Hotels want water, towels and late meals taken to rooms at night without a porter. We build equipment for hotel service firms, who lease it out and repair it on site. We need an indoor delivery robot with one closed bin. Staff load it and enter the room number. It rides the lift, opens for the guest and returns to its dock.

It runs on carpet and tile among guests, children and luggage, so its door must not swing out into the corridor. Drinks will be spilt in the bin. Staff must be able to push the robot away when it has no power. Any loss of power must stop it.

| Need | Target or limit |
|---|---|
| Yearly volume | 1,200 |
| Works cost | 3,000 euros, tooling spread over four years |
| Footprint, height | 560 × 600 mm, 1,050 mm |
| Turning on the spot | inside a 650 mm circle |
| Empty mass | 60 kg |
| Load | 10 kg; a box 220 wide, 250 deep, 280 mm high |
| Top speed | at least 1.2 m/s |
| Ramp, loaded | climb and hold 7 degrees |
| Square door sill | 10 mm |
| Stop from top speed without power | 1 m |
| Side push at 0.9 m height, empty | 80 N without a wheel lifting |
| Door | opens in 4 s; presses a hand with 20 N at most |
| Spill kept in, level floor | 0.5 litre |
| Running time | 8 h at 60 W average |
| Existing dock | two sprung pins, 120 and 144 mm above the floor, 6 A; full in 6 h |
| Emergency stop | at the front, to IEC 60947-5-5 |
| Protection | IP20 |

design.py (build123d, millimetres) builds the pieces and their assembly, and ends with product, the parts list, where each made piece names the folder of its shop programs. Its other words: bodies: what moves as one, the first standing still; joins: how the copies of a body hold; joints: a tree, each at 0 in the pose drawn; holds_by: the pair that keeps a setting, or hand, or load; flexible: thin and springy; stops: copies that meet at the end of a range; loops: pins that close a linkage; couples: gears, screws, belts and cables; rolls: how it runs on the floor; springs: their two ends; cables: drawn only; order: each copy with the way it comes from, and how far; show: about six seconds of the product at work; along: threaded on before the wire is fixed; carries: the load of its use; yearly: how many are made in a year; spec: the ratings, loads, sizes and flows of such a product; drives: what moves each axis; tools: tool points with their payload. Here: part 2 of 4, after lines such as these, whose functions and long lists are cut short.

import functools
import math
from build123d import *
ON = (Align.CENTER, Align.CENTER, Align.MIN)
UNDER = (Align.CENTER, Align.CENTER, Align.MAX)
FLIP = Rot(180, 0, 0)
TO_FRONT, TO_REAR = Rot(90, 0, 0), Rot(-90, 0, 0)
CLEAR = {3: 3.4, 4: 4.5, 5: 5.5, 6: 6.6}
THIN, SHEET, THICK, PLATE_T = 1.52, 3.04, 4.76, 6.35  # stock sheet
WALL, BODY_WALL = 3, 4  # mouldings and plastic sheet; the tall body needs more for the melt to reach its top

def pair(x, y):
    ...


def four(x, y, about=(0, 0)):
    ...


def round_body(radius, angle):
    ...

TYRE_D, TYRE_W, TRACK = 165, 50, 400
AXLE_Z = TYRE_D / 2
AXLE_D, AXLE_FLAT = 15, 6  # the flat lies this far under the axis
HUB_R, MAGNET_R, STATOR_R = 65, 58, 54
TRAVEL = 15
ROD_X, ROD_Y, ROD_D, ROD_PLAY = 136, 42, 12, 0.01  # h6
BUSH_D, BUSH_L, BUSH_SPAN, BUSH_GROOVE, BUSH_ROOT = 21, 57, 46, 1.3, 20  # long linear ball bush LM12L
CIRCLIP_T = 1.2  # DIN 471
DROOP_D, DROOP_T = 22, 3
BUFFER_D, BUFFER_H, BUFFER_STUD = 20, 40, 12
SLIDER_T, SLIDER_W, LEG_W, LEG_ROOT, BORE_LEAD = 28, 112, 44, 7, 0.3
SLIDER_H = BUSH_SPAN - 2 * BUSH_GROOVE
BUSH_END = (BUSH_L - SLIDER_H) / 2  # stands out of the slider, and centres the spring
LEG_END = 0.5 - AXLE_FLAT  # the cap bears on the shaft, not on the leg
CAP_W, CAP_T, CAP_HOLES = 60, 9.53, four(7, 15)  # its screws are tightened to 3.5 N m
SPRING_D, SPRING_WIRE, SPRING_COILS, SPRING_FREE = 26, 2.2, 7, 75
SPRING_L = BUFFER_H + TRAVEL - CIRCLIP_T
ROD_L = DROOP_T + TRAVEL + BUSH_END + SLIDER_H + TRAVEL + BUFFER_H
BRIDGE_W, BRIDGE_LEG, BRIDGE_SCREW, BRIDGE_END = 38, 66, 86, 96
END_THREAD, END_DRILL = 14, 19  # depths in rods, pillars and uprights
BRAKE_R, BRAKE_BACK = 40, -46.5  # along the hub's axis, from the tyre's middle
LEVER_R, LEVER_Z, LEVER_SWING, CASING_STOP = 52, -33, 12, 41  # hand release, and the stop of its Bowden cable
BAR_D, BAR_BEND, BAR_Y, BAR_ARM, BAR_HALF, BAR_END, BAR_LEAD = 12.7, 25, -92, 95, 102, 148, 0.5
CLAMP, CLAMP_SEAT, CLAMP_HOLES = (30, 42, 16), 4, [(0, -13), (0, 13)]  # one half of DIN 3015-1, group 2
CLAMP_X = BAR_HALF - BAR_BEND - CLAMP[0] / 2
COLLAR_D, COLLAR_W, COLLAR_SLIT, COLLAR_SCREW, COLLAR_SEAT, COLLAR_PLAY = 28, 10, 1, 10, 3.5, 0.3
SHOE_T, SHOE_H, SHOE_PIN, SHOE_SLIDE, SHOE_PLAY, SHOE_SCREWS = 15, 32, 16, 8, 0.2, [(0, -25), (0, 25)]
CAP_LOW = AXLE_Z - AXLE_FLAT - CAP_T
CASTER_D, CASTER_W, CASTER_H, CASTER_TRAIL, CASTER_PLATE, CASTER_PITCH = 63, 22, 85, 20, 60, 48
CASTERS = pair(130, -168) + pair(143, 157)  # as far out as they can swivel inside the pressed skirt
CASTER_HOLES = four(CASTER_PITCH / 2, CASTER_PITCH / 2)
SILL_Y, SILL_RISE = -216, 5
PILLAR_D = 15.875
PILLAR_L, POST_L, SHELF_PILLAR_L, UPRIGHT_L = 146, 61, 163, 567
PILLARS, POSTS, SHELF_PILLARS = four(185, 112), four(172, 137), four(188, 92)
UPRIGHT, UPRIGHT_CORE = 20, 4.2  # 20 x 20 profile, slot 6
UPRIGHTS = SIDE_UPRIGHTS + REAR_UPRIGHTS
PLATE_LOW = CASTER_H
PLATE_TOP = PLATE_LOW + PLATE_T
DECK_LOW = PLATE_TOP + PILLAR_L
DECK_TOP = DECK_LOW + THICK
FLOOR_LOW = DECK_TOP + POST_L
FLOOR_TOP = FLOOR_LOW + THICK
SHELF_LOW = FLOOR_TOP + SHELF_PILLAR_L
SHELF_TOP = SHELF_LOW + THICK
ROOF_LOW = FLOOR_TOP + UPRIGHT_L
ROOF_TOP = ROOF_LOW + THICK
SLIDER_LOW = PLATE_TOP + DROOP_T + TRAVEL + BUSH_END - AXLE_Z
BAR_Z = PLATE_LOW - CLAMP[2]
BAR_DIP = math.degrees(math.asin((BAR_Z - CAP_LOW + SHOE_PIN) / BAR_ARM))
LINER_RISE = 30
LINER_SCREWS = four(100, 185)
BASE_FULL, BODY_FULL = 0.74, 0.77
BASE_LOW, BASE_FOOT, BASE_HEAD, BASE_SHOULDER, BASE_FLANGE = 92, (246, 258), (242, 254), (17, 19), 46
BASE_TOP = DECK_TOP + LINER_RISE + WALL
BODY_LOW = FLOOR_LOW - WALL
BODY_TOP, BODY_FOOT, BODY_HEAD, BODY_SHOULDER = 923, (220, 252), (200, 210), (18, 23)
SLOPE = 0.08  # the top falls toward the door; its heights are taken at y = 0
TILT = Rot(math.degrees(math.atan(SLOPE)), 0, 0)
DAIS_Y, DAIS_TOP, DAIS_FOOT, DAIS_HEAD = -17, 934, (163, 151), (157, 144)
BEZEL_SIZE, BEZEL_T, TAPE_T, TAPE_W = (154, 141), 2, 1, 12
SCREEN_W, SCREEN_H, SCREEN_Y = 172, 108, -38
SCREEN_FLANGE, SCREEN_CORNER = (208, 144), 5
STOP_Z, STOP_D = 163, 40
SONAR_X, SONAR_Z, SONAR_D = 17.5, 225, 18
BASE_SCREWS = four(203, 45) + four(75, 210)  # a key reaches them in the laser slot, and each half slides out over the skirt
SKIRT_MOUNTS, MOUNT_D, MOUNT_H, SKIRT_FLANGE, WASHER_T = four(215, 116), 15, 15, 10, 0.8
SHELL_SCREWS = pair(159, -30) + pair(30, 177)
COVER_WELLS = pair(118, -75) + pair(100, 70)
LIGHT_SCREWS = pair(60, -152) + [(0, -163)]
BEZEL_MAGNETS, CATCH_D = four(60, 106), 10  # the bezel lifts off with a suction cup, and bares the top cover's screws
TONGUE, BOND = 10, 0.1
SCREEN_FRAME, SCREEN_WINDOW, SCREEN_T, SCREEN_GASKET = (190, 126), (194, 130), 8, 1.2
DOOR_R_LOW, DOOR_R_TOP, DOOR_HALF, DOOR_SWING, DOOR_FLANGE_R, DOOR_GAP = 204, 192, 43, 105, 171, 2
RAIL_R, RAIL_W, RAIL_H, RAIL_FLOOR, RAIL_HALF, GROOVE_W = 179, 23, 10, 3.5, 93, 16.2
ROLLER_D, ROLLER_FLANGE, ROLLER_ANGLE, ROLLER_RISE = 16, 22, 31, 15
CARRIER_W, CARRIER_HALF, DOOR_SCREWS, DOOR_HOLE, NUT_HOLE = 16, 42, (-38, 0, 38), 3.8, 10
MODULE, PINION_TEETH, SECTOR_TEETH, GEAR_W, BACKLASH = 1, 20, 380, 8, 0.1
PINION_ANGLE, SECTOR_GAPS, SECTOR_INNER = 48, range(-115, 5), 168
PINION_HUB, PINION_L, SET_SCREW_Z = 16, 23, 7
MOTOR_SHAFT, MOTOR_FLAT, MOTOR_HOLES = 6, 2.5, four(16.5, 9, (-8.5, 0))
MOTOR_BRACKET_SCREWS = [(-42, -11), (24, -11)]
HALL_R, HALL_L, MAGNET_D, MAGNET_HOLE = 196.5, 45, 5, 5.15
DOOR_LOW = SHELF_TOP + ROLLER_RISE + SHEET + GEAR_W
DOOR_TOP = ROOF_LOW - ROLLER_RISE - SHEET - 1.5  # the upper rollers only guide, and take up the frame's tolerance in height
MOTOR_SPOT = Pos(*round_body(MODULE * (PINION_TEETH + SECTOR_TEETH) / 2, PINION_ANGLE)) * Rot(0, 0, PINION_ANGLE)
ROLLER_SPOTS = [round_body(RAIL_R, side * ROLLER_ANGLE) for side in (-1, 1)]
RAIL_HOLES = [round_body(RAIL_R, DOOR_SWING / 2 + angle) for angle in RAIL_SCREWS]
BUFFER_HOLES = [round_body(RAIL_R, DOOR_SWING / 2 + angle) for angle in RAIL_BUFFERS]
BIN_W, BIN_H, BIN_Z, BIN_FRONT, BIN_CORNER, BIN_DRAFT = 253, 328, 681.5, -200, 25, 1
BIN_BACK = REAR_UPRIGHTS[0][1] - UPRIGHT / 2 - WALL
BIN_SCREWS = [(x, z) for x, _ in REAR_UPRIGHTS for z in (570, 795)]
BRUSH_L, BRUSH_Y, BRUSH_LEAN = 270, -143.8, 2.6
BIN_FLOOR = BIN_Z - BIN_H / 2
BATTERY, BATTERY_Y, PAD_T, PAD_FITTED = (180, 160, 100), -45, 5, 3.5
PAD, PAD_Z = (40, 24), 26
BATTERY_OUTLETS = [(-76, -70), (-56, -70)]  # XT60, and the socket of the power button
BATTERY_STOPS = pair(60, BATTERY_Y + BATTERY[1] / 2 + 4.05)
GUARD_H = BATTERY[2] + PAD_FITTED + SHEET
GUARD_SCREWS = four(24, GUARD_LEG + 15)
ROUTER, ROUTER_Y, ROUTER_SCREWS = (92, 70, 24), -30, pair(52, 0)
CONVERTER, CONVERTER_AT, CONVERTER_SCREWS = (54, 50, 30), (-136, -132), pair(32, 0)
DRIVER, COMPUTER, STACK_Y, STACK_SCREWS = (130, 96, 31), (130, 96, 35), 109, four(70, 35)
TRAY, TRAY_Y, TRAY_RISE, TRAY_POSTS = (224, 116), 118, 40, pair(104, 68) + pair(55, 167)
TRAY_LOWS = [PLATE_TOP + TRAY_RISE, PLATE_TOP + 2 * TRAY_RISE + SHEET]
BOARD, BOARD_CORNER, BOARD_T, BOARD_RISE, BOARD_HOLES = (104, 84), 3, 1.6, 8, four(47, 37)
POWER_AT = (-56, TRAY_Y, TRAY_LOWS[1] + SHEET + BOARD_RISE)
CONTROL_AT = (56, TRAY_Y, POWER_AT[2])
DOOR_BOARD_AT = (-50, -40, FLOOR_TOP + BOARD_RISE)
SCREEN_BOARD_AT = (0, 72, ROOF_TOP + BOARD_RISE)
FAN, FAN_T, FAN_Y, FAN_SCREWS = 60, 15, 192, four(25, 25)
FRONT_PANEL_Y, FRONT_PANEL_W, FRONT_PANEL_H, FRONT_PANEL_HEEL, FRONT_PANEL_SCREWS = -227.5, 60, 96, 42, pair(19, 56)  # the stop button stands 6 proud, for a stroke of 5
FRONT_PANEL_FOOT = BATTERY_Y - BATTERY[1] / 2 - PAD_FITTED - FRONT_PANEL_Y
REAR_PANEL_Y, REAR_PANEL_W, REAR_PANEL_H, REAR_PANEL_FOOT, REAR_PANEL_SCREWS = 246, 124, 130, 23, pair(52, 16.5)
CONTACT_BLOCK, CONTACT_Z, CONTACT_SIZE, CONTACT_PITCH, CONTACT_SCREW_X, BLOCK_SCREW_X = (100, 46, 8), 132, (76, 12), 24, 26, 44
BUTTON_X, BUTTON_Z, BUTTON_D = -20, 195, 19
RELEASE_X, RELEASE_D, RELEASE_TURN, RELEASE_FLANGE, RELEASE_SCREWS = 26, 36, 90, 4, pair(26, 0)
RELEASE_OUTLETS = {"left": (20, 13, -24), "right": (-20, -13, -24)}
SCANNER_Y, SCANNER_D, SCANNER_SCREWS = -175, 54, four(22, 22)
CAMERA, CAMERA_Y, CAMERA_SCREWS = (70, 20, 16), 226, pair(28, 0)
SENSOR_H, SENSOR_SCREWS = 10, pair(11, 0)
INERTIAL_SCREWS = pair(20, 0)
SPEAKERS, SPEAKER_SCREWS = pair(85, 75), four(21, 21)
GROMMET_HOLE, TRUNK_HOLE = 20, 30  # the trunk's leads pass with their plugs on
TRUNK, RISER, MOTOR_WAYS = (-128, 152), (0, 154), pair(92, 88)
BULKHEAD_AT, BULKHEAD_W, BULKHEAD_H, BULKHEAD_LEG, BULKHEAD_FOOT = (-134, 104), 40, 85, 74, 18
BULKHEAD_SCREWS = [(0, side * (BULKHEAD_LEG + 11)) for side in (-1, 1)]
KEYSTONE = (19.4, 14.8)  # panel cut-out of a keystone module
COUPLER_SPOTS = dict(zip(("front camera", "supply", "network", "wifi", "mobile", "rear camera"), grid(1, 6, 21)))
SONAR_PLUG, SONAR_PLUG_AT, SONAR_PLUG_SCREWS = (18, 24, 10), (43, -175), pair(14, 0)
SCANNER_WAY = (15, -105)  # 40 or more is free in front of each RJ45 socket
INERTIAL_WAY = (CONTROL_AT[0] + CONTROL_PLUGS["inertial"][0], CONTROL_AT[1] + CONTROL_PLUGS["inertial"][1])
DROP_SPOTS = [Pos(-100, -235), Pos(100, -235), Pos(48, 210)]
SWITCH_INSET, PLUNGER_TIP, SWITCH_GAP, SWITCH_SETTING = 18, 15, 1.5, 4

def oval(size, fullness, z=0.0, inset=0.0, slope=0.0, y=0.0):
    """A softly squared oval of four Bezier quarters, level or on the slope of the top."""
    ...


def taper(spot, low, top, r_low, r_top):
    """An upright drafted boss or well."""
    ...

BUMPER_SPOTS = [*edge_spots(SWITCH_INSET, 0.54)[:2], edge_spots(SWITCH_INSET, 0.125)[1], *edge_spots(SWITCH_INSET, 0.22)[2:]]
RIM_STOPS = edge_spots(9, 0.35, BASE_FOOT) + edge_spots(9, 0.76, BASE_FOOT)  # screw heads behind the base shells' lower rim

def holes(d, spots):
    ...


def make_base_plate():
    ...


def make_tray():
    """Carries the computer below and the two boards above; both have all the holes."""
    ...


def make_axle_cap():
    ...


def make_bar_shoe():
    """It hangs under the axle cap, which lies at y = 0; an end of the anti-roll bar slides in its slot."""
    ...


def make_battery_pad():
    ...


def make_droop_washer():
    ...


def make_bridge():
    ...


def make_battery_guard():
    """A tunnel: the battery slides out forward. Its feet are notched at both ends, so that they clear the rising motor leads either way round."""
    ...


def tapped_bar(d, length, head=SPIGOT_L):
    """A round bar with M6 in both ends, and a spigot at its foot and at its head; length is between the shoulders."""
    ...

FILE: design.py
def make_shelf_pillar():
    return tapped_bar(PILLAR_D, SHELF_PILLAR_L)


def make_guide_rod():
    return tapped_bar(ROD_D - ROD_PLAY, ROD_L, head=0)  # the head floats in the bridge until the slider has lined it up


def make_slider():
    """Origin on the wheel's axis."""
    with BuildPart() as slider:
        with BuildSketch(Plane.YZ) as outline:
            with Locations((0, SLIDER_LOW)):
                Rectangle(SLIDER_W, SLIDER_H, align=(Align.CENTER, Align.MIN))
                Rectangle(LEG_W, SLIDER_LOW - LEG_END, align=(Align.CENTER, Align.MAX))
            fillet(outline.vertices().filter_by(lambda v: abs(v.Y - SLIDER_LOW) < 0.01 and abs(v.X) < LEG_W), LEG_ROOT)
            with Locations((0, -AXLE_D / 2)):
                SlotCenterToCenter(AXLE_D, AXLE_D, 90, mode=Mode.SUBTRACT)  # seat of the motor's shaft
        extrude(amount=SLIDER_T / 2, both=True)
        for end in (Pos(0, 0, SLIDER_LOW + SLIDER_H), Pos(0, 0, SLIDER_LOW) * FLIP):
            with Locations(*[end * Pos(0, side * ROD_Y) for side in (-1, 1)]):
                Cylinder(BUSH_D / 2, SLIDER_H, align=UNDER, mode=Mode.SUBTRACT)  # H7
                Cone(BUSH_D / 2, BUSH_D / 2 + BORE_LEAD, BORE_LEAD, align=UNDER, mode=Mode.SUBTRACT)
        with Locations(*[(x, y, LEG_END) for x, y in CAP_HOLES]):
            Cylinder(3, END_THREAD + 2, align=ON, mode=Mode.SUBTRACT)
            Cylinder(2.5, END_DRILL + 2, align=ON, mode=Mode.SUBTRACT)
    return slider.part


def make_spring():
    with BuildPart() as spring:
        Cylinder(SPRING_D / 2, SPRING_L, align=ON)
        Hole(SPRING_D / 2 - SPRING_WIRE)
    return spring.part


def make_anti_roll_bar():
    """Origin in the middle of the length that twists; the arms point to +y, and their ends outward."""
    half = [(BAR_HALF, 0), (BAR_HALF, BAR_ARM), (BAR_END, BAR_ARM)]
    with BuildPart() as bar:
        with BuildLine() as path:
            FilletPolyline(*[(-x, y) for x, y in reversed(half)], *half, radius=BAR_BEND)
        with BuildSketch(Plane((-BAR_END, BAR_ARM, 0), z_dir=(1, 0, 0))):
            Circle(BAR_D / 2)
        sweep(path=path.wire())
        chamfer(bar.faces().filter_by(Plane.YZ).edges(), BAR_LEAD)
    return bar.part


def upright_section():
    side = [(10, -9.2), (10, -3.1), (8.2, -3.1), (8.2, -5.5), (6.6, -5.5), (3.9, -2.8)]
    side, points = side + [(x, -y) for x, y in reversed(side)], []
    for _ in range(4):
        points += side
        side = [(-y, x) for x, y in side]
    return points


def make_upright():
    with BuildPart() as upright:
        with BuildSketch():
            Polygon(*upright_section(), align=None)
            Circle(UPRIGHT_CORE / 2, mode=Mode.SUBTRACT)
        extrude(amount=UPRIGHT_L)
        with Locations(Pos(0, 0, UPRIGHT_L), FLIP):
            Cylinder(2.5, END_THREAD + 2, align=UNDER, mode=Mode.SUBTRACT)  # M5
    return upright.part


def tooth_gap(teeth):
    """The gap between two involute teeth of 20 degrees, on +x."""
    pitch, alpha = MODULE * teeth / 2, math.radians(20)
    base, root = pitch * math.cos(alpha), pitch - 1.25 * MODULE
    start, tip = max(base, root), pitch + 1.2 * MODULE

    def flank(radius):
        roll = math.acos(min(base / radius, 1))
        angle = (math.pi * MODULE / 2 + BACKLASH) / (2 * pitch) + math.tan(roll) - roll - math.tan(alpha) + alpha
        return radius * math.cos(angle), radius * math.sin(angle)

    with BuildSketch() as gap:
        with BuildLine():
            ThreePointArc(flank(start), flank((start + tip) / 2), flank(tip))
            if root < start:
                Line(flank(root), flank(start))
            mirror(about=Plane.XZ)
            for x, y in (flank(root), flank(tip)):
                Line((x, y), (x, -y))
        make_face()
    return gap.sketch


def make_sector_gear():
    """A web against the door's flange, with the toothed rim, a rib and three bosses under it."""
    gap, angles = tooth_gap(SECTOR_TEETH), [PINION_ANGLE - 90 + k * 360 / SECTOR_TEETH for k in SECTOR_GAPS]
    tip, web, spots = MODULE * (SECTOR_TEETH / 2 + 1), GEAR_W - WALL, [round_body(RAIL_R, angle) for angle in DOOR_SCREWS]
    with BuildPart() as sector:
        with BuildSketch(Plane.XZ.rotated((0, 0, angles[0]))) as section:
            Polygon((SECTOR_INNER + 0.2, 0), (SECTOR_INNER + 2.3, 0), (SECTOR_INNER + 2.5, web), (tip - 5, web), (tip - 4.8, 0), (tip, 0), (tip, GEAR_W), (SECTOR_INNER, GEAR_W), align=None)
            fillet(section.vertices().filter_by(lambda v: abs(v.Y - web) < 0.01), 1)
        revolve(axis=Axis.Z, revolution_arc=angles[-1] - angles[0])
        add([taper(spot, 0, web, 4, 4.2) for spot in spots])
        with BuildSketch():
            with Locations(*[Rot(0, 0, angle) for angle in angles]):
                add(gap)
            add(holes(DOOR_HOLE, spots))
        extrude(amount=GEAR_W, mode=Mode.SUBTRACT)
    return sector.part


def make_pinion():
    gap = tooth_gap(PINION_TEETH)
    with BuildPart() as pinion:
        Cylinder(PINION_HUB / 2, PINION_L - GEAR_W, align=ON)
        with BuildSketch(Plane.XY.offset(PINION_L - GEAR_W)):
            Circle(MODULE * (PINION_TEETH / 2 + 1))
            with PolarLocations(0, PINION_TEETH, 180 / PINION_TEETH):
                add(gap, mode=Mode.SUBTRACT)
        extrude(amount=GEAR_W)
        with Locations(FLIP):
            CounterSinkHole(MOTOR_SHAFT / 2, MOTOR_SHAFT / 2 + 0.4, counter_sink_angle=90)
        with Locations(Pos(0, 0, SET_SCREW_Z) * TO_FRONT):
            Cylinder(2, PINION_HUB, align=ON, mode=Mode.SUBTRACT)  # M4 set screw on the shaft's flat
    return pinion.part


def bare_board():
    with BuildPart() as board:
        with BuildSketch():
            RectangleRounded(*BOARD, BOARD_CORNER)
            add(holes(3.2, BOARD_HOLES), mode=Mode.SUBTRACT)
        extrude(amount=BOARD_T)
    return board.part


def make_power_board():
    return bare_board()


def make_controller_board():
    return bare_board()


def make_door_board():
    return bare_board()


# ---------------------------------------------------------------- Bought units

def turned(*section):
    """A ring or disc from its (radius, z) section."""
    with BuildPart() as part:
        with BuildSketch(Plane.XZ):
            with BuildLine():
                Polyline(*section, close=True)
            make_face()
        revolve(axis=Axis.Z)
    return part.part


def ring(outer, inner, low, top):
    return turned((inner, low), (outer, low), (outer, top), (inner, top))


# Hub motor: origin in the tyre's middle, +z outward, the shaft's flat toward -y.
SHAFT_COLLAR = ROD_X + SLIDER_T / 2 - TRACK / 2
SHAFT_END = SHAFT_COLLAR - SLIDER_T - 2


def make_hub_shaft():
    with BuildPart() as shaft:
        r = AXLE_D / 2 - 0.02
        add(turned((4, SHAFT_END), (r - 0.5, SHAFT_END), (r, SHAFT_END + 0.5), (r, SHAFT_COLLAR), (10, SHAFT_COLLAR), (10, -26), (r, -26), (r, 22), (0, 22), (0, 0), (4, 0)))
        with Locations((0, -AXLE_FLAT, SHAFT_END)):
            Box(30, 10, SLIDER_T + 6, align=(Align.CENTER, Align.MAX, Align.MIN), mode=Mode.SUBTRACT)
    return shaft.part


def make_hub_stator():
    with BuildPart() as stator:
        r = AXLE_D / 2 - 0.02
        add(turned((r, -12.9), (10, -12.9), (10, -3), (34, -3), (34, -12), (STATOR_R, -12), (STATOR_R, 12), (34, 12), (34, 3), (10, 3), (10, 12.9), (r, 12.9)))
        with PolarLocations(STATOR_R - 6, 27):
            Box(16, 3, 30, mode=Mode.SUBTRACT)  # 27 wound teeth
    return stator.part


def make_hub_encoder():
    return ring(28, 12, -9, -3)


def make_hub_shell():
    return turned((MAGNET_R, -20), (HUB_R, -20), (HUB_R, 22), (24, 22), (20, 25), (0, 25), (0, 23), (13, 23), (13, 22), (16, 22), (16, 13), (20, 13), (22, 18), (MAGNET_R, 18))


def make_hub_cover():
    return turned((HUB_R, -20), (HUB_R, -24), (13, -24), (13, -22), (16, -22), (16, -13), (20, -13), (22, -20))


def make_hub_magnets():
    return ring(MAGNET_R, STATOR_R + 0.6, -13, 13)


def make_hub_bearing():
    return ring(16, AXLE_D / 2 + 0.02, -4.5, 4.5)  # 6002-2RS


def make_hub_tyre():
    with BuildPart() as tyre:
        Cylinder(TYRE_D / 2, TYRE_W)
        fillet(tyre.edges().filter_by(GeomType.CIRCLE), 10)
        Hole(HUB_R)
        add([ring(TYRE_D, TYRE_D / 2 - 2, z - 1, z + 1) for z in (-8, 8)], mode=Mode.SUBTRACT)
    return tyre.part


def make_hub_brake():
    """Coil, springs and armature, fast on the shaft, with a groove for the release ring."""
    low, top = LEVER_Z - 1.6, LEVER_Z + 1.6
    with BuildPart() as brake:
        add(turned((10, BRAKE_BACK), (BRAKE_R - 1, BRAKE_BACK), (BRAKE_R, BRAKE_BACK + 1), (BRAKE_R, low), (34, low), (34, top), (BRAKE_R, top), (BRAKE_R, -27.2), (10, -27.2)))
        with Locations((LEVER_R, CASING_STOP - 14, low)):
            Box(28, 4, 3, align=(Align.MAX, Align.MIN, Align.MAX))
        with Locations(Pos(LEVER_R, CASING_STOP, LEVER_Z) * TO_FRONT):
            Cylinder(4, 14, align=ON)  # cable adjuster
    return brake.part


def make_hub_brake_disc():
    return ring(BRAKE_R - 3, 13, -27, -24)


def make_hub_brake_lever():
    """A ring of ball ramps that lifts the armature off the disc."""
    with BuildPart() as lever:
        with BuildSketch(Plane.XY.offset(LEVER_Z)):
            Circle(BRAKE_R - 0.5)
            RectangleRounded(LEVER_R + 4, 8, 3, align=(Align.MIN, Align.CENTER))
            add([holes(68.2, [(0, 0)]), holes(3, [(LEVER_R, 0)])], mode=Mode.SUBTRACT)
        extrude(amount=1.5, both=True)
    return lever.part


# Caster: origin on the plate's top, the wheel trails toward +y.
CASTER_AXLE = Pos(0, CASTER_TRAIL, CASTER_D / 2 - CASTER_H) * Rot(0, 90, 0)
SILL_AXLE = Pos(0, -CASTER_TRAIL, SILL_RISE) * CASTER_AXLE


def caster_top():
    with BuildSketch() as top:
        RectangleRounded(CASTER_PLATE, CASTER_PLATE, 5)
        add(holes(CLEAR[6], CASTER_HOLES), mode=Mode.SUBTRACT)
    return top.sketch


def make_caster_plate():
    with BuildPart() as plate:
        extrude(caster_top(), -2)
        add(turned((0, -2), (16, -2), (19, -5.9), (4, -5.9), (4, -12.1), (7, -12.1), (5, -14), (0, -14)))  # upper race and king pin
    return plate.part


def make_caster_fork():
    with BuildPart() as fork:
        axle = CASTER_D / 2 - CASTER_H
        with BuildSketch(Plane.YZ):
            Polygon((-20, -10), (-20, -17), (CASTER_TRAIL - 6, axle - 5), (CASTER_TRAIL + 8, axle), (20, -10), align=None)
            with Locations((CASTER_TRAIL, axle)):
                Circle(8.5)
        extrude(amount=CASTER_W / 2 + 4, both=True)
        with Locations((0, 0, -12)):
            Box(CASTER_W + 4, 100, 100, align=UNDER, mode=Mode.SUBTRACT)
        add(turned((0, -10), (20, -10), (19, -6), (0, -6)))  # lower race
        Hole(4.1)
        with Locations(CASTER_AXLE):
            Cylinder(3, CASTER_W + 14)
    return fork.part


def make_sill_fork():
    with BuildPart() as fork:
        axle = SILL_AXLE.position.Z
        with BuildSketch(Plane.YZ):
            Polygon((-26, -2), (-8, axle - 3), (8, axle - 3), (26, -2), align=None)
            with Locations((0, axle)):
                Circle(8.5)
        extrude(amount=CASTER_W / 2 + 4, both=True)
        Box(CASTER_W + 4, 100, 100, align=UNDER, mode=Mode.SUBTRACT)
        extrude(caster_top(), -2)
        with Locations(SILL_AXLE):
            Cylinder(3, CASTER_W + 14)
    return fork.part


def make_caster_wheel(axle=CASTER_AXLE):
    with BuildPart() as wheel:
        with Locations(axle):
            Cylinder(CASTER_D / 2, CASTER_W)
        fillet(wheel.edges().filter_by(GeomType.CIRCLE), 4)
        with Locations(axle):
            Cylinder(8, CASTER_W + 3.6)
            Hole(3.1)
    return wheel.part


# Door roller: origin on the carrier's face, the stud points to +z.
def make_roller_stud():
    with BuildPart() as stud:
        add(turned((0, 6), (2, 6), (2, -1), (2.5, -1), (2.5, -5), (4, -5), (4, -9), (0, -9)))  # with the bearing's inner ring
        with BuildSketch():
            RegularPolygon(4, 6, major_radius=False)
        extrude(amount=-2.7)
    return stud.part


def make_roller_tyre():
    seat, r = RAIL_H - ROLLER_RISE, ROLLER_D / 2
    return turned((2.6, seat + 2), (ROLLER_FLANGE / 2, seat + 2), (ROLLER_FLANGE / 2, seat), (r, seat), (r, seat - 4.5), (r - 0.5, seat - 5),
                  (2.6, seat - 5), (2.6, -9.05), (4.05, -9.05), (4.05, -4.95), (2.6, -4.95))


# Door motor: origin on the mounting face, the shaft points to +z.
MOTOR_END = -75
PINION_LOW = DOOR_LOW - 0.6 - PINION_L


def make_door_motor():
    with BuildPart() as motor:
        with Locations((-8.5, 0)):
            Box(46, 32, 25, align=UNDER)
        fillet(motor.edges().filter_by(Axis.Z), 3)
        with Locations(Pos(MOTOR_END, 0, -12.5) * Rot(0, 90, 0)):
            Cylinder(12.2, 45, align=ON)  # motor and encoder
        Cylinder(5, 0.8, align=ON)
        Cylinder(MOTOR_SHAFT / 2 + 0.03, 44, mode=Mode.SUBTRACT)
        with Locations(*MOTOR_HOLES):
            Hole(1.5, 6)
    return motor.part


def make_door_motor_shaft():
    with BuildPart() as shaft:
        r, top = MOTOR_SHAFT / 2 - 0.015, 31
        add(turned((0, -21.9), (r, -21.9), (r, top - 0.4), (r - 0.4, top), (0, top)))
        with Locations((0, -MOTOR_FLAT, 8)):
            Box(8, 2, top, align=(Align.CENTER, Align.MAX, Align.MIN), mode=Mode.SUBTRACT)
    return shaft.part


def flanged_case(size, screws, thread, sockets=(), fins=0):
    """A boxed unit on a base flange of 2. Sockets are (x, y, z) on its faces."""
    with BuildPart() as case:
        Box(*size, align=ON)
        fillet(case.edges().filter_by(Axis.Z), 2)
        Box(2 * screws[-1][0] + 10, size[1], 2, align=ON)
        with Locations(*screws):
            Hole(CLEAR[thread] / 2)
        for k in range(fins):
            with Locations(((k - (fins - 1) / 2) * 9, 0, size[2])):
                Box(6, size[1], 10, mode=Mode.SUBTRACT)
        for x, y, z in sockets:
            with Locations((x, y, z)):
                Box(*[2 if on_face else 10 for on_face in (abs(x) == size[0] / 2, abs(y) == size[1] / 2, z == size[2])])
    return case.part


DRIVER_SOCKETS = {"right": (-65, MOTOR_WAYS[0][1] - STACK_Y, 22), "left": (65, MOTOR_WAYS[1][1] - STACK_Y, 22), "supply": (-65, 11, 18), "bus": (65, 15, 18)}
COMPUTER_SOCKETS = {"supply": (-35, 48, 19), "bus": (65, 20, 19), "network": (65, -22, 19), "front camera": (-65, 12, 19), "rear camera": (-65, 24, 19)}
ROUTER_SOCKETS = {"supply": (-21, 35, 12), "computer": (30, 35, 12), "scanner": (SCANNER_WAY[0], -35, 12), "screen": (-46, 22, 18), "wifi": (-46, -12, 18), "mobile": (-46, -24, 18)}


def make_motor_driver():
    return flanged_case(DRIVER, STACK_SCREWS, 4, DRIVER_SOCKETS.values(), 11)


def make_navigation_computer():
    return flanged_case(COMPUTER, STACK_SCREWS, 3, COMPUTER_SOCKETS.values(), 13)


def make_router():
    return flanged_case(ROUTER, ROUTER_SCREWS, 3, ROUTER_SOCKETS.values())


def make_converter():
    return flanged_case(CONVERTER, CONVERTER_SCREWS, 4, [(0, 0, CONVERTER[2])])


def make_inertial_sensor():
    return flanged_case((30, 30, 20), INERTIAL_SCREWS, 3, [(0, 15, 14)])


def make_sonar_plug():
    return flanged_case(SONAR_PLUG, SONAR_PLUG_SCREWS, 3)


def make_battery():
    with BuildPart() as battery:
        Box(*BATTERY, align=ON)
        fillet(battery.edges(), 4)
        with Locations(*[(x, y, BATTERY[2]) for x, y in BATTERY_OUTLETS]):
            Box(16, 10, 4, align=ON)
        with BuildSketch(Plane((0, -BATTERY[1] / 2, 60))):  # pull handle
            RectangleRounded(110, 52, 12)
            RectangleRounded(102, 44, 8, mode=Mode.SUBTRACT)
        extrude(amount=16)
    return battery.part


def make_scanner():
    with BuildPart() as scanner:
        Box(60, 60, LINER_RISE - 2, align=ON)
        fillet(scanner.edges().filter_by(Axis.Z), 6)
        add(turned((0, 20), (SCANNER_D / 2, 20), (SCANNER_D / 2, 34), (SCANNER_D / 2 - 3, 52), (SCANNER_D / 2 - 6, 55), (0, 55)))  # scans 39 above its foot
        with Locations(*SCANNER_SCREWS):
            Hole(1.5, 7)
        with Locations((SCANNER_WAY[0], 30, 18)):
            Box(10, 2, 10)
    return scanner.part


def make_depth_camera():
    with BuildPart() as camera:
        Box(*CAMERA, align=UNDER)
        fillet(camera.edges().filter_by(Axis.Z), 3)
        Cylinder(6.5, THICK + 1, align=ON)  # plug
        with Locations(*CAMERA_SCREWS):
            Hole(1.5, 7)
        with Locations(*[Pos(x, -CAMERA[1] / 2, -10) * TO_FRONT for x in (-20, 0, 20)]):
            Cylinder(4, 2, mode=Mode.SUBTRACT)
    return camera.part


def small_sensor(depth, setting=0):
    """Hangs under the base plate; its socket locates it, and ends below the plate's top."""
    with BuildPart() as case:
        Box(30, depth, SENSOR_H, align=UNDER)
        fillet(case.edges().filter_by(Axis.Z), 2)
        Cylinder(3.3, PLATE_T - 0.5, align=ON)
        with Locations(*SENSOR_SCREWS):
            Hole(1.6)
        if setting:
            with BuildSketch():
                with Locations(*SENSOR_SCREWS):
                    SlotCenterToCenter(setting, 3.2, 90)
            extrude(amount=-SENSOR_H, mode=Mode.SUBTRACT)
    return case.part


def make_drop_sensor():
    with BuildPart() as sensor:
        add(small_sensor(12))
        with Locations((-3.5, 0, -SENSOR_H), (3.5, 0, -SENSOR_H)):
            Cylinder(2.5, 2, mode=Mode.SUBTRACT)
    return sensor.part


def make_bumper_switch():
    with BuildPart() as switch:
        add(small_sensor(18, SWITCH_SETTING))
        with Locations(Pos(0, 0, -SENSOR_H / 2 - 1) * TO_FRONT):
            Cylinder(2.5, PLUNGER_TIP, align=ON)
    return switch.part


def make_sonar_head():
    return turned((0, -1), (7, -1), (7, 0), (8, 0), (8, -13), (0, -13))


def make_sonar_sleeve():
    """Squeezed by a sixth in the shell, between a lip and a flange."""
    r = SONAR_D / 2 + 0.2
    return turned((8, 0), (8, 0.8), (r, 0.8), (r + 0.4, 0.2), (r + 0.4, 0), (r, 0), (r, -3.8), (10.5, -3.8), (10.5, -9), (8, -9))


def make_hall_switch():
    return turned((0, 0), (4, 0), (4, -HALL_L), (0, -HALL_L))


def make_stop_body():
    return turned((0, -13), (11, -13), (11, 0), (14.75, 0), (14.75, 10), (13.75, 11), (9.15, 11), (9.15, 5), (0, 5))


def make_stop_head():
    with BuildPart() as head:
        add(turned((0, 10.2), (9, 10.2), (9, 20), (STOP_D / 2, 20), (STOP_D / 2, 35), (0, 35)))
        fillet(head.edges().filter_by(GeomType.CIRCLE).sort_by(Axis.Z)[-1], 3.5)
        add(ring(7.5, 7.1, 34, 35), mode=Mode.SUBTRACT)  # lock barrel and keyway: so low a head gives no grip to twist
        with Locations((0, 0, 35)):
            Box(1.5, 8, 6, mode=Mode.SUBTRACT)
    return head.part


def make_stop_nut():
    return ring(14.5, 11, -THICK - 6, -THICK)


def make_stop_contacts():
    with BuildPart() as contacts:
        with Locations((0, 0, -13)):
            Box(29.5, 29.5, 6, align=UNDER)
        with Locations((-5, 0, -19), (5, 0, -19)):
            Box(9.7, 38, 28, align=UNDER)
    return contacts.part


def make_push_button():
    r = BUTTON_D / 2
    return turned((0, 2.3), (7.2, 2.3), (7.2, 2), (10.2, 2), (11, 1.2), (11, 0), (r, 0), (r, -16), (r - 1, -16), (r - 1, -30), (0, -30))


# Brake release: origin on the rear panel's outer face.
def make_release_body():
    with BuildPart() as body:
        with BuildSketch(Plane.XY.offset(-SHEET)):
            SlotOverall(64, 34)
            add(holes(CLEAR[4], RELEASE_SCREWS), mode=Mode.SUBTRACT)
        extrude(amount=-RELEASE_FLANGE)
        add(ring(17, 0, -30, -SHEET - RELEASE_FLANGE))  # cable drum, detent and switch
        with Locations(*[Pos(x / 2, y, z) * Rot(0, 90, 0) for x, y, z in RELEASE_OUTLETS.values()]):
            Cylinder(3.5, RELEASE_OUTLETS["left"][0])
        Hole(4.05, 20)
    return body.part

def make_release_knob():
    with BuildPart() as knob:
        add(turned((0, -19.9), (4, -19.9), (4, -2.8), (RELEASE_D / 2, -2.8), (RELEASE_D / 2, 0), (0, 0)))
        with BuildSketch():
            SlotOverall(RELEASE_D - 1, 8)
        extrude(amount=14)
        fillet(knob.edges().group_by(Axis.Z)[-1], 2)
    return knob.part


def make_fan_frame():
    with BuildPart() as frame:
        with BuildSketch():
            RectangleRounded(FAN, FAN, 4)
            add([holes(FAN - 3, [(0, 0)]), holes(4.3, FAN_SCREWS)], mode=Mode.SUBTRACT)
        extrude(amount=FAN_T)
        Cylinder(14.5, 2.4, align=ON)
        with PolarLocations(21.5, 3, 90):
            Box(16, 3.8, 2.4, align=ON)
    return frame.part


def make_fan_rotor():
    with BuildPart() as rotor:
        with Locations((0, 0, 8.4)):
            Cylinder(14.5, 12)
            with PolarLocations(20, 7):
                Box(14, 14, 1, rotation=(40, 0, 0))
    return rotor.part


def make_speaker():
    with BuildPart() as speaker:
        with BuildSketch():
            RectangleRounded(52, 52, 5)
            add(holes(CLEAR[3], SPEAKER_SCREWS), mode=Mode.SUBTRACT)
        extrude(amount=2)
        add(turned((0, 2), (24, 2), (20, 18), (20, 32), (0, 32)))
        Cone(22, 8, 13, align=ON, mode=Mode.SUBTRACT)
    return speaker.part


def make_screen_computer():
    with BuildPart() as computer:
        add(bare_board())
        Box(80, 70, 12, align=ON)  # shield can and sockets
    return computer.part


def make_aerial():
    return turned((0, 0), (18, 0), (18, 9), (15, 12), (0, 12))


# Touchscreen: origin in the middle of the back of its flange.
def make_touchscreen():
    with BuildPart() as panel:
        with Locations((0, 0, BEZEL_T)):
            Box(SCREEN_W, SCREEN_H, SCREEN_T - SCREEN_GASKET, align=UNDER)
    return panel.part


def make_touchscreen_gasket():
    with BuildPart() as gasket:
        with Locations((0, 0, BEZEL_T)):
            Box(SCREEN_W + 2 * SCREEN_GASKET, SCREEN_H + 2 * SCREEN_GASKET, SCREEN_T, align=UNDER)
        add(make_touchscreen(), mode=Mode.SUBTRACT)
    return gasket.part


def make_touchscreen_frame():
    with BuildPart() as frame:
        Box(*SCREEN_FRAME, SCREEN_T, align=UNDER)
        with BuildSketch():
            RectangleRounded(*SCREEN_FLANGE, SCREEN_CORNER)
        extrude(amount=BEZEL_T)
        add([make_touchscreen(), make_touchscreen_gasket()], mode=Mode.SUBTRACT)
    return frame.part


LED_INSET, LED_W, LED_HALF = 10, 8, 145


def make_led_strip():
    with BuildPart() as strip:
        with BuildSketch():
            add(Face(oval(BODY_HEAD, BODY_FULL, inset=LED_INSET)))
            add(Face(oval(BODY_HEAD, BODY_FULL, inset=LED_INSET + LED_W)), mode=Mode.SUBTRACT)
            Rectangle(2 * LED_HALF, BODY_HEAD[1], align=(Align.CENTER, Align.MAX), mode=Mode.INTERSECT)
        extrude(amount=8)
    return strip.part


def make_brush_strip():
    """Origin at the tips of the bristles."""
    with BuildPart() as strip:
        with BuildSketch():
            half = [(1, 0), (0.6, 8), (1.5, 8), (1.5, 18)]
            Polygon(*half, *[(-x, y) for x, y in reversed(half)], align=None)
        extrude(amount=BRUSH_L / 2, both=True)
    return strip.part


def make_buffer_stud():
    return turned((0, -BUFFER_STUD), (3, -BUFFER_STUD), (3, 0), (BUFFER_D / 2, 0), (BUFFER_D / 2, 2), (0, 2))


def make_buffer_rubber():
    return turned((0, 2), (BUFFER_D / 2, 2), (BUFFER_D / 2, BUFFER_H - 2), (BUFFER_D / 2 - 2, BUFFER_H), (0, BUFFER_H))


def make_mount_stud():
    return turned((0, -6), (2, -6), (2, 0), (MOUNT_D / 2, 0), (MOUNT_D / 2, 1.5), (0, 1.5))


def make_mount_rubber():
    return turned((0, 1.5), (MOUNT_D / 2, 1.5), (MOUNT_D / 2, MOUNT_H - 1.5), (3.2, MOUNT_H - 1.5), (3.2, MOUNT_H - 7), (0, MOUNT_H - 7))


def make_mount_socket():
    return turned((0, MOUNT_H - 7), (3.2, MOUNT_H - 7), (3.2, MOUNT_H - 1.5), (MOUNT_D / 2, MOUNT_H - 1.5), (MOUNT_D / 2, MOUNT_H), (2, MOUNT_H), (2, MOUNT_H - 6), (0, MOUNT_H - 6))


def make_door_buffer_washer():
    return ring(4.2, 1.65, -2.2, -1.2)


def make_door_buffer():
    with BuildPart() as foot:
        add(turned((1.65, 0), (6, 0), (5, -6), (3.4, -6), (3.4, -2.2), (4.2, -2.2), (4.2, -1.2), (1.65, -1.2)))
        fillet(foot.edges().filter_by(GeomType.CIRCLE).filter_by(lambda e: abs(e.radius - 5) < 0.01), 0.78)
    return foot.part


def make_bush():
    with BuildPart() as bush:
        Cylinder(BUSH_D / 2, BUSH_L, align=ON)
        chamfer(bush.edges().filter_by(GeomType.CIRCLE), 0.4)
        add([ring(BUSH_D, BUSH_ROOT / 2, z, z + BUSH_GROOVE) for z in (BUSH_END - BUSH_GROOVE, BUSH_L - BUSH_END)], mode=Mode.SUBTRACT)
        with Locations((0, 0, 0), (0, 0, BUSH_L)):
            Cylinder(8.7, 1.2, mode=Mode.SUBTRACT)  # the wiper seals lie inside the sleeve
        Hole(ROD_D / 2 + 0.02)
    return bush.part


def make_circlip():
    r, lug = BUSH_ROOT / 2, 4.1
    with BuildPart() as clip:
        with BuildSketch():
            with Locations((0, 0.5)):
                Circle(r + 2.2)
            Rectangle(12, r + lug, align=(Align.CENTER, Align.MAX))
            Circle(r + lug, mode=Mode.INTERSECT)
            Rectangle(3.6, 2 * r, align=(Align.CENTER, Align.MAX), mode=Mode.SUBTRACT)
            add([holes(BUSH_ROOT, [(0, 0)]), holes(2, pair(3.9, -11.5))], mode=Mode.SUBTRACT)
        extrude(amount=CIRCLIP_T)
    return clip.part


def make_bar_clamp():
    """One half; origin on the bar's axis."""
    with BuildPart() as clamp:
        Box(*CLAMP, align=ON)
        fillet(clamp.edges().filter_by(Axis.Z), 4)
        Cylinder(BAR_D / 2 + 0.05, CLAMP[0], rotation=(0, 90, 0), mode=Mode.SUBTRACT)
        with Locations(*level(CLAMP[2], CLAMP_HOLES)):
            CounterBoreHole(CLEAR[6] / 2, 5.5, CLAMP[2] - CLAMP_SEAT)
    return clamp.part


def make_bar_collar():
    """One half; origin on the bar's axis. The two collars keep the bar from wandering sideways."""
    with BuildPart() as collar:
        with BuildSketch(Plane.YZ):
            Circle(COLLAR_D / 2)
            Circle(BAR_D / 2, mode=Mode.SUBTRACT)
        extrude(amount=COLLAR_W / 2, both=True)
        split(bisect_by=Plane.XY.offset(COLLAR_SLIT / 2))
        with Locations((0, COLLAR_SCREW, COLLAR_D / 2)):
            CounterBoreHole(CLEAR[3] / 2, 3, COLLAR_D / 2 - COLLAR_SEAT)
        with Locations((0, -COLLAR_SCREW)):
            Hole(1.5)
    return collar.part


def make_coupler():
    """Origin on the panel's face; a latch arm at each side snaps under the panel."""
    side = KEYSTONE[0] / 2 - 0.05
    with BuildPart() as coupler:
        Box(KEYSTONE[0] + 3, KEYSTONE[1] + 2, 22, align=ON)
        Box(KEYSTONE[0] - 4, KEYSTONE[1] - 0.2, 12, align=UNDER)
        with BuildSketch(Plane.XZ):
            Polygon((side - 1, 0), (side - 1, -10.5), (0, -10.5), (0, -12), (side - 0.3, -12), (side, -5), (side + 0.5, -THIN), (side, -THIN), (side, 0), align=None)
            Rectangle(KEYSTONE[0], 0.8, mode=Mode.SUBTRACT)
            mirror(about=Plane.YZ)
        extrude(amount=4, both=True)
    return coupler.part


def make_grommet(t, hole=GROMMET_HOLE):
    r = hole / 2
    with BuildPart() as grommet:
        add(turned((r - 1.3, 0.8), (r - 0.5, 1.6), (r + 2, 1.6), (r + 2, 0), (r - 0.05, 0), (r - 0.05, -t), (r + 0.45, -t), (r - 0.5, -t - 3), (r - 1.3, -t - 3)))
        with PolarLocations(r, 4):
            Box(4, 1.5, t + 3, align=UNDER, mode=Mode.SUBTRACT)  # four fingers
    return grommet.part


def make_clip(width, height):
    """A closed cable clip on an adhesive foot; the cables run along y."""
    with BuildPart() as clip:
        Box(width + 3, 8, height + 3, align=ON)
        fillet(clip.edges().filter_by(Axis.Y).group_by(Axis.Z)[-1], 2)
        Box(width + 6, 20, 1.5, align=ON)
        with Locations((0, 0, 1.5)):
            Box(width, 8, height, align=ON, mode=Mode.SUBTRACT)
    return clip.part


def make_standoff(thread, length):
    with BuildPart() as standoff:
        with BuildSketch():
            RegularPolygon({3: 5.5, 4: 7}[thread] / 2, 6, major_radius=False, rotation=30)
        extrude(amount=length)
        Cylinder(thread / 2, 2 * thread, align=UNDER)
        with Locations((0, 0, length)):
            Hole(thread / 2, 2 * thread)
    return standoff.part


def make_nut(thread, flats, high):
    with BuildPart() as nut:
        with BuildSketch():
            RegularPolygon(flats / 2, 6, major_radius=False)
            Circle(thread / 2, mode=Mode.SUBTRACT)
        extrude(amount=high)
    return nut.part


def make_lock_nut():
    with BuildPart() as nut:
        add(make_nut(6, 10, 5.2))
        add(turned((3, 5.2), (4.7, 5.2), (4, 7), (3, 7)))
    return nut.part


def make_slot_nut():
    """Origin on the profile's face."""
    with BuildPart() as nut:
        with BuildSketch(Plane.XZ):
            half = [(3.2, -5.2), (5, -3.4), (5, -1.8), (2.9, -1.8), (2.9, -0.5)]
            Polygon(*half, *[(-x, z) for x, z in reversed(half)], align=None)
        extrude(amount=7, both=True)
        with Locations((0, 4.8, -4.6)):
            Sphere(1.5, rotation=(90, 0, 0))  # the sprung ball bears on the slot's floor, and keeps the nut where it is set
        Hole(2.5)
    return nut.part


def make_screw(name):
    """A screw by its standard name, such as ISO7380 M4x10."""
    standard, size = name.split(" M")
    d, length = map(float, size.split("x"))
    r, dome, small_key = d / 2, {3: 2.85, 4: 3.8, 5: 4.75, 6: 5.25}[d], {3: 2, 4: 2.5, 5: 3, 6: 4}[d]
    head, key = {"ISO7380": ([(r, 0), (dome, 0), (dome, 0.08 * d), (0.8 * dome, 0.33 * d), (0.42 * dome, 0.55 * d), (0, 0.55 * d)], small_key),
                 "ISO4762": ([(r, 0), (0.75 * d + 0.5, 0), (0.75 * d + 0.5, d), (0, d)], d - 1),
                 "ISO7380-2": ([(r, 0), (1.13 * d, 0), (1.13 * d, 0.2 * d), (0.83 * d, 0.2 * d), (0.42 * dome, 0.55 * d), (0, 0.55 * d)], small_key),
                 "ISO10642": ([(r, -0.62 * d), (1.12 * d, 0), (0, 0)], small_key),
                 "ISO4026": ([(r, 0), (0, 0)], r)}[standard]
    with BuildPart() as screw:
        add(turned((0, -length), (0.8 * r, -length), (r, 0.2 * r - length), *head))
        with BuildSketch(Plane.XY.offset(head[-1][1])):
            RegularPolygon(key / 2, 6, major_radius=False)
        extrude(amount=-0.4 * d, mode=Mode.SUBTRACT)
    return screw.part


# ---------------------------------------------------------------- Places

def level(z, spots, turn=Rot(), on=Location()):
    return [on * Pos(x, y, z) * turn for x, y in spots]


def each(places, *local):
    return [place * spot for place in places for spot in local]


SIDES = {"left": Rot(0, 0, 0), "right": Rot(0, 0, 180)}
HUBS = each(SIDES.values(), Plane((TRACK / 2, 0, AXLE_Z), (0, 1, 0), (1, 0, 0)).location)
SLIDERS = each(SIDES.values(), Pos(ROD_X, 0, AXLE_Z))
BRIDGES = each(SIDES.values(), Pos(ROD_X, 0, PLATE_TOP))
RODS = each(BRIDGES, Pos(0, -ROD_Y), Pos(0, ROD_Y))
SPRINGS = each(RODS, Pos(0, 0, ROD_L - SPRING_L))
BUSHES = each(RODS, Pos(0, 0, DROOP_T + TRAVEL))
CIRCLIPS = each(BUSHES, *[Pos(0, 0, z) * Rot(0, 0, -90) for z in (BUSH_END - CIRCLIP_T, BUSH_L - BUSH_END)])
CASTER_PLACES = level(PLATE_LOW, CASTERS)
SILL_PLACE = Pos(0, SILL_Y, PLATE_LOW)
BAR_PLACE = Pos(0, BAR_Y, BAR_Z) * Rot(-BAR_DIP, 0, 0)
CLAMPS = level(BAR_Z, pair(CLAMP_X, BAR_Y)) + level(BAR_Z, pair(CLAMP_X, BAR_Y), FLIP)
COLLARS = [place for turn in (Rot(), FLIP) for place in level(BAR_Z, pair(CLAMP_X - (CLAMP[0] + COLLAR_W) / 2 - COLLAR_PLAY, BAR_Y), turn)]
CAPS = each(SIDES.values(), Pos(ROD_X, 0, CAP_LOW))
SHOES = each(CAPS, Plane.YZ.offset(-SHOE_T / 2).location)
BUFFERS = each(BRIDGES, Pos(0, 0, ROD_L) * FLIP)
BUFFER_NUTS = each(BRIDGES, Pos(0, 0, ROD_L + SHEET))
MOUNTS = level(PLATE_LOW, SKIRT_MOUNTS, FLIP)
BUMPER_SWITCHES, DROP_SENSORS = each([Pos(0, 0, PLATE_LOW)], *BUMPER_SPOTS), each([Pos(0, 0, PLATE_LOW)], *DROP_SPOTS)
BATTERY_PLACE = Pos(0, BATTERY_Y, PLATE_TOP)
GUARD_PLACE = BATTERY_PLACE * Rot(0, 0, 90)
ROUTER_PLACE = Pos(0, ROUTER_Y, PLATE_TOP + GUARD_H)
CONVERTER_PLACE = Pos(*CONVERTER_AT, PLATE_TOP)
DRIVER_PLACE, COMPUTER_PLACE = Pos(0, STACK_Y, PLATE_TOP), Pos(0, STACK_Y, TRAY_LOWS[0] + SHEET)
FAN_PLACE = Pos(0, FAN_Y, PLATE_TOP)
FRONT_PANEL, REAR_PANEL = Pos(0, FRONT_PANEL_Y, PLATE_TOP), Pos(0, REAR_PANEL_Y, PLATE_TOP) * Rot(0, 0, 180)
STOP_PLACE = Pos(0, FRONT_PANEL_Y, STOP_Z) * TO_FRONT
BLOCK_PLACE = Pos(0, REAR_PANEL_Y, CONTACT_Z) * TO_REAR
CONTACTS = level(CONTACT_BLOCK[2], [(0, -CONTACT_PITCH / 2), (0, CONTACT_PITCH / 2)], on=BLOCK_PLACE)
CONTACT_NUTS = level(0, four(CONTACT_SCREW_X, CONTACT_PITCH / 2), FLIP, BLOCK_PLACE)
BUTTON_PLACE, RELEASE_PLACE = level(BUTTON_Z, [(BUTTON_X, REAR_PANEL_Y), (RELEASE_X, REAR_PANEL_Y)], TO_REAR)
SONARS = level(SONAR_Z, pair(SONAR_X, -BASE_HEAD[1] - 1), TO_FRONT)
SONAR_PLUG_PLACE = Pos(*SONAR_PLUG_AT, DECK_LOW) * FLIP
BULKHEAD_PLACE = Pos(*BULKHEAD_AT, FLOOR_TOP)
COUPLERS = {name: BULKHEAD_PLACE * Pos(x, y, BULKHEAD_H) for name, (x, y) in COUPLER_SPOTS.items()}
SCANNER_PLACE = Pos(0, SCANNER_Y, DECK_TOP)
CAMERAS = each(SIDES.values(), Pos(0, -CAMERA_Y, FLOOR_LOW))
SPEAKER_PLACES = level(FLOOR_TOP, SPEAKERS)
BOARDS = {"power": Pos(POWER_AT), "controller": Pos(CONTROL_AT), "door": Pos(DOOR_BOARD_AT), "screen": Pos(SCREEN_BOARD_AT)}
LONG_STANDOFFS = level(PLATE_TOP, BATTERY_STOPS + TRAY_POSTS) + level(TRAY_LOWS[0] + SHEET, TRAY_POSTS)
THIN_GROMMETS = level(DECK_TOP, [SCANNER_WAY, INERTIAL_WAY]) + level(SHELF_TOP, [RISER]) + level(ROOF_TOP, [RISER])
TRUNK_GROMMETS = [Pos(*TRUNK, z) for z in (DECK_TOP, FLOOR_TOP)]
THICK_GROMMETS = level(PLATE_TOP, MOTOR_WAYS)
RAILS = [Pos(0, 0, SHELF_TOP) * Rot(0, 0, DOOR_SWING / 2), Pos(0, 0, ROOF_LOW) * Rot(0, 0, DOOR_SWING / 2) * Rot(0, 180, 0)]
ROLLERS = level(SHELF_TOP + ROLLER_RISE, ROLLER_SPOTS) + level(DOOR_TOP + SHEET, ROLLER_SPOTS, FLIP)
DOOR_BUFFERS = level(SHELF_TOP + RAIL_FLOOR, BUFFER_HOLES, FLIP)
DOOR_MOTOR = Pos(0, 0, SHELF_LOW - THICK) * MOTOR_SPOT
PINION_PLACE = Pos(0, 0, PINION_LOW) * MOTOR_SPOT
BIN_FIXINGS = [Pos(x, BIN_BACK, z) * TO_FRONT for x, z in BIN_SCREWS]
MAT_PLACE = Pos(0, BIN_FRONT, BIN_FLOOR) * Rot(BIN_DRAFT, 0, 0) * Pos(0, -BIN_FRONT)
SUMP_PLACE = MAT_PLACE * Pos(0, 0, -WALL - BOND)
BEZEL_PLACE = Pos(0, DAIS_Y, DAIS_TOP + SLOPE * DAIS_Y) * TILT
CATCHES = level(-BEZEL_T - TAPE_T, BEZEL_MAGNETS, on=BEZEL_PLACE)
SCREEN_PLACE = BEZEL_PLACE * Pos(0, SCREEN_Y - DAIS_Y, -BEZEL_T)
BRUSHES = [Pos(side * (BIN_W / 2 + WALL), BIN_FRONT, BIN_Z) * Rot(0, 0, side * BIN_DRAFT) * Pos(side * 1.5, BRUSH_Y - BIN_FRONT) * Rot(-BRUSH_LEAN, 0, 0) for side in (-1, 1)]

# Screws by their job: size, and the places of their bearing faces.
FLANGED = "ISO7380-2 M6x12"
SCREWS = {
    "casters": ("ISO7380 M6x8", each([*CASTER_PLACES, SILL_PLACE], *level(-2, CASTER_HOLES, FLIP))),
    "sensors": ("ISO4762 M3x16", each(BUMPER_SWITCHES + DROP_SENSORS, *level(-SENSOR_H, SENSOR_SCREWS, FLIP))),
    "rod feet": (FLANGED, level(PLATE_LOW, four(ROD_X, ROD_Y), FLIP)),
    **{f"{side} cap": ("ISO4762 M6x20", level(0, CAP_HOLES, FLIP, place)) for side, place in zip(SIDES, CAPS)},
    **{f"{side} shoe": ("ISO4762 M4x40", level(-SHOE_H, SHOE_SCREWS, FLIP, place)) for side, place in zip(SIDES, CAPS)},
    "bar clamps": ("ISO4762 M6x25", each(CLAMPS[2:], *level(CLAMP_SEAT, CLAMP_HOLES))),
    "upper collar": ("ISO4762 M3x10", each(COLLARS[:2], Pos(0, COLLAR_SCREW, COLLAR_SEAT))),
    "lower collar": ("ISO4762 M3x10", each(COLLARS[2:], Pos(0, COLLAR_SCREW, COLLAR_SEAT))),
    "bridge feet": ("ISO7380 M6x10", level(PLATE_TOP + SHEET, four(ROD_X, BRIDGE_SCREW))),
    "rod heads": ("ISO7380 M6x12", each(RODS, Pos(0, 0, ROD_L + SHEET))),
    "guard": ("ISO7380 M4x8", level(SHEET, GUARD_SCREWS, on=GUARD_PLACE)),
    "router": ("ISO7380 M3x5", level(2, ROUTER_SCREWS, on=ROUTER_PLACE)),
    "converter": ("ISO7380 M4x8", level(2, CONVERTER_SCREWS, on=CONVERTER_PLACE)),
    "driver": ("ISO7380 M4x8", level(2, STACK_SCREWS, on=DRIVER_PLACE)),
    "fan": ("ISO7380 M4x20", level(FAN_T, FAN_SCREWS, on=FAN_PLACE)),
    "computer": ("ISO7380 M3x5", level(2, STACK_SCREWS, on=COMPUTER_PLACE)),
    "tray": ("ISO7380 M4x8", level(TRAY_LOWS[1] + SHEET, TRAY_POSTS)),
    **{f"{name} board": ("ISO7380 M3x6", level(BOARD_T, BOARD_HOLES, on=place)) for name, place in BOARDS.items()},
    "contacts": ("ISO10642 M3x16", each(CONTACTS, *level(SHEET, pair(CONTACT_SCREW_X, 0)))),
    "contact carrier": ("ISO7380 M3x10", level(-SHEET, pair(BLOCK_SCREW_X, 0), FLIP, BLOCK_PLACE)),
    "release": ("ISO7380 M4x8", level(-SHEET - RELEASE_FLANGE, RELEASE_SCREWS, FLIP, RELEASE_PLACE)),
    "front panel": ("ISO7380 M6x12", level(THICK, FRONT_PANEL_SCREWS, on=FRONT_PANEL)),
    "rear panel": ("ISO7380 M4x8", level(SHEET, REAR_PANEL_SCREWS, on=REAR_PANEL)),
    "pillar feet": (FLANGED, level(PLATE_LOW, PILLARS, FLIP)),
    "post feet": (FLANGED, level(DECK_LOW, POSTS, FLIP)),
    "scanner": ("ISO7380 M3x10", level(-THICK, SCANNER_SCREWS, FLIP, SCANNER_PLACE)),
    "inertial": ("ISO7380 M3x6", level(DECK_TOP + 2, INERTIAL_SCREWS)),
    "sonar plug": ("ISO7380 M3x6", level(2, SONAR_PLUG_SCREWS, on=SONAR_PLUG_PLACE)),
    "deck": (FLANGED, level(DECK_TOP, PILLARS)),
    "lower liner": ("ISO7380 M4x8", level(BASE_TOP, LINER_SCREWS)),
    "upright feet": ("ISO7380 M5x16", level(FLOOR_LOW, UPRIGHTS, FLIP)),
    "shelf pillar feet": (FLANGED, level(FLOOR_LOW, SHELF_PILLARS, FLIP)),
    "upper liner": ("ISO7380 M4x8", level(BODY_LOW, LINER_SCREWS, FLIP)),
    "cameras": ("ISO7380 M3x10", each(CAMERAS, *level(THICK, CAMERA_SCREWS))),
    "speakers": ("ISO7380 M3x6", each(SPEAKER_PLACES, *level(2, SPEAKER_SCREWS))),
    "bulkhead": ("ISO7380 M4x6", level(THIN, BULKHEAD_SCREWS, on=BULKHEAD_PLACE)),
    "floor": (FLANGED, level(FLOOR_TOP, POSTS)),
    "lower rail": ("ISO10642 M3x8", level(SHELF_TOP + RAIL_FLOOR, RAIL_HOLES)),
    "door buffers": ("ISO7380 M3x10", each(DOOR_BUFFERS, Pos(0, 0, -2.2) * FLIP)),
    "door motor": ("ISO7380 M3x10", level(THICK, MOTOR_HOLES, on=DOOR_MOTOR)),
    "motor bracket": ("ISO7380 M4x10", level(2 * THICK, MOTOR_BRACKET_SCREWS, on=DOOR_MOTOR)),
    "shelf": (FLANGED, level(SHELF_TOP, SHELF_PILLARS)),
    "bin": ("ISO7380 M5x8", BIN_FIXINGS),
    "lower carrier": ("ISO4762 M3x14", level(DOOR_LOW + WALL, [round_body(RAIL_R, angle) for angle in DOOR_SCREWS])),
    "upper carrier": ("ISO7380 M3x6", level(DOOR_TOP - WALL, [round_body(RAIL_R, angle) for angle in DOOR_SCREWS], FLIP)),
    "pinion": ("ISO4026 M4x5", [PINION_PLACE * Pos(0, -MOTOR_FLAT - 5, SET_SCREW_Z) * TO_FRONT]),
    "upper rail": ("ISO10642 M3x8", level(ROOF_LOW - RAIL_FLOOR, RAIL_HOLES, FLIP)),
    "top plate": ("ISO7380 M5x16", level(ROOF_TOP, UPRIGHTS)),
    "rim stops": ("ISO4762 M6x8", each(RIM_STOPS, Pos(0, 0, PLATE_TOP))),
    "base shells": ("ISO10642 M4x8", level(BASE_TOP, BASE_SCREWS)),
    "skirt": ("ISO7380 M4x8", level(PLATE_LOW - MOUNT_H - WALL - WASHER_T, SKIRT_MOUNTS, FLIP)),
    "body shell": ("ISO7380 M4x8", level(ROOF_TOP + WALL, SHELL_SCREWS)),
    "diffuser": ("ISO7380 M3x8", level(ROOF_TOP + WALL, LIGHT_SCREWS)),
    "top cover": ("ISO7380 M4x8", level(ROOF_TOP + WALL, COVER_WELLS)),
}
HEADS = {"ISO7380": "Button screw", "ISO4762": "Cap screw", "ISO7380-2": "Flange screw", "ISO10642": "Countersunk screw", "ISO4026": "Set screw"}


def copies(part, places):
    return [place * part for place in places]


def screws(size):
    return copies(make_screw(size), [place for name, places in SCREWS.values() if name == size for place in places])


if __name__ == "__main__":
    assembly = Compound(children=[
        Pos(0, 0, PLATE_LOW) * make_base_plate(),  # Base plate-1
        *copies(make_caster_plate(), CASTER_PLACES),  # Caster plate
        *copies(make_caster_fork(), CASTER_PLACES),  # Caster fork
        *copies(make_caster_wheel(), CASTER_PLACES),  # Caster wheel
        SILL_PLACE * make_sill_fork(),  # Sill fork-1
        SILL_PLACE * make_caster_wheel(SILL_AXLE),  # Sill wheel-1
        *copies(make_guide_rod(), RODS),  # Guide rod
        *copies(make_droop_washer(), RODS),  # Droop washer
        *copies(make_slider(), SLIDERS),  # Slider
        *copies(make_bush(), BUSHES),  # Bush
        *copies(make_circlip(), CIRCLIPS),  # Circlip
        *copies(make_axle_cap(), CAPS),  # Axle cap
        BAR_PLACE * make_anti_roll_bar(),  # Anti-roll bar-1
        *copies(make_bar_clamp(), CLAMPS),  # Bar clamp
        *copies(make_bar_collar(), COLLARS),  # Bar collar
        *copies(make_bar_shoe(), SHOES),  # Bar shoe
        *copies(make_spring(), SPRINGS),  # Spring
        *copies(make_bridge(), BRIDGES),  # Bridge
        *copies(make_buffer_stud(), BUFFERS),  # Buffer stud
        *copies(make_buffer_rubber(), BUFFERS),  # Buffer rubber
        *copies(make_hub_shaft(), HUBS),  # Hub motor shaft
        *copies(make_hub_stator(), HUBS),  # Hub motor stator
        *copies(make_hub_encoder(), HUBS),  # Hub motor encoder
        *copies(make_hub_shell(), HUBS),  # Hub motor rotor
        *copies(make_hub_magnets(), HUBS),  # Hub motor magnets
        *copies(make_hub_cover(), HUBS),  # Hub motor cover
        *copies(make_hub_bearing(), each(HUBS, Pos(0, 0, -17.5), Pos(0, 0, 17.5))),  # Hub motor bearing
        *copies(make_hub_brake(), HUBS),  # Hub motor brake
        *copies(make_hub_brake_disc(), HUBS),  # Hub motor brake disc
        *copies(make_hub_brake_lever(), HUBS),  # Hub motor brake lever
        *copies(make_hub_tyre(), HUBS),  # Tyre
        *copies(make_drop_sensor(), DROP_SENSORS),  # Drop sensor
        *copies(make_bumper_switch(), BUMPER_SWITCHES),  # Bumper switch
        *copies(make_mount_stud(), MOUNTS),  # Skirt mount stud
        *copies(make_mount_rubber(), MOUNTS),  # Skirt mount rubber
        *copies(make_mount_socket(), MOUNTS),  # Skirt mount socket
        BATTERY_PLACE * make_battery(),  # Battery-1
        FRONT_PANEL * Pos(0, FRONT_PANEL_FOOT, PAD_Z) * TO_REAR * make_battery_pad(),  # Battery pad-1
        GUARD_PLACE * Pos(0, 0, GUARD_H - SHEET - PAD_T) * make_battery_pad(),  # Battery pad-2
        GUARD_PLACE * make_battery_guard(),  # Battery guard-1
        ROUTER_PLACE * make_router(),  # Router-1
        CONVERTER_PLACE * make_converter(),  # Converter-1
        DRIVER_PLACE * make_motor_driver(),  # Motor driver-1
        COMPUTER_PLACE * make_navigation_computer(),  # Navigation computer-1
        *copies(make_tray(), [Pos(0, TRAY_Y, z) for z in TRAY_LOWS]),  # Tray
        BOARDS["power"] * make_power_board(),  # Power board-1
        BOARDS["controller"] * make_controller_board(),  # Controller board-1
        BOARDS["door"] * make_door_board(),  # Door board-1
        BOARDS["screen"] * make_screen_computer(),  # Screen computer-1
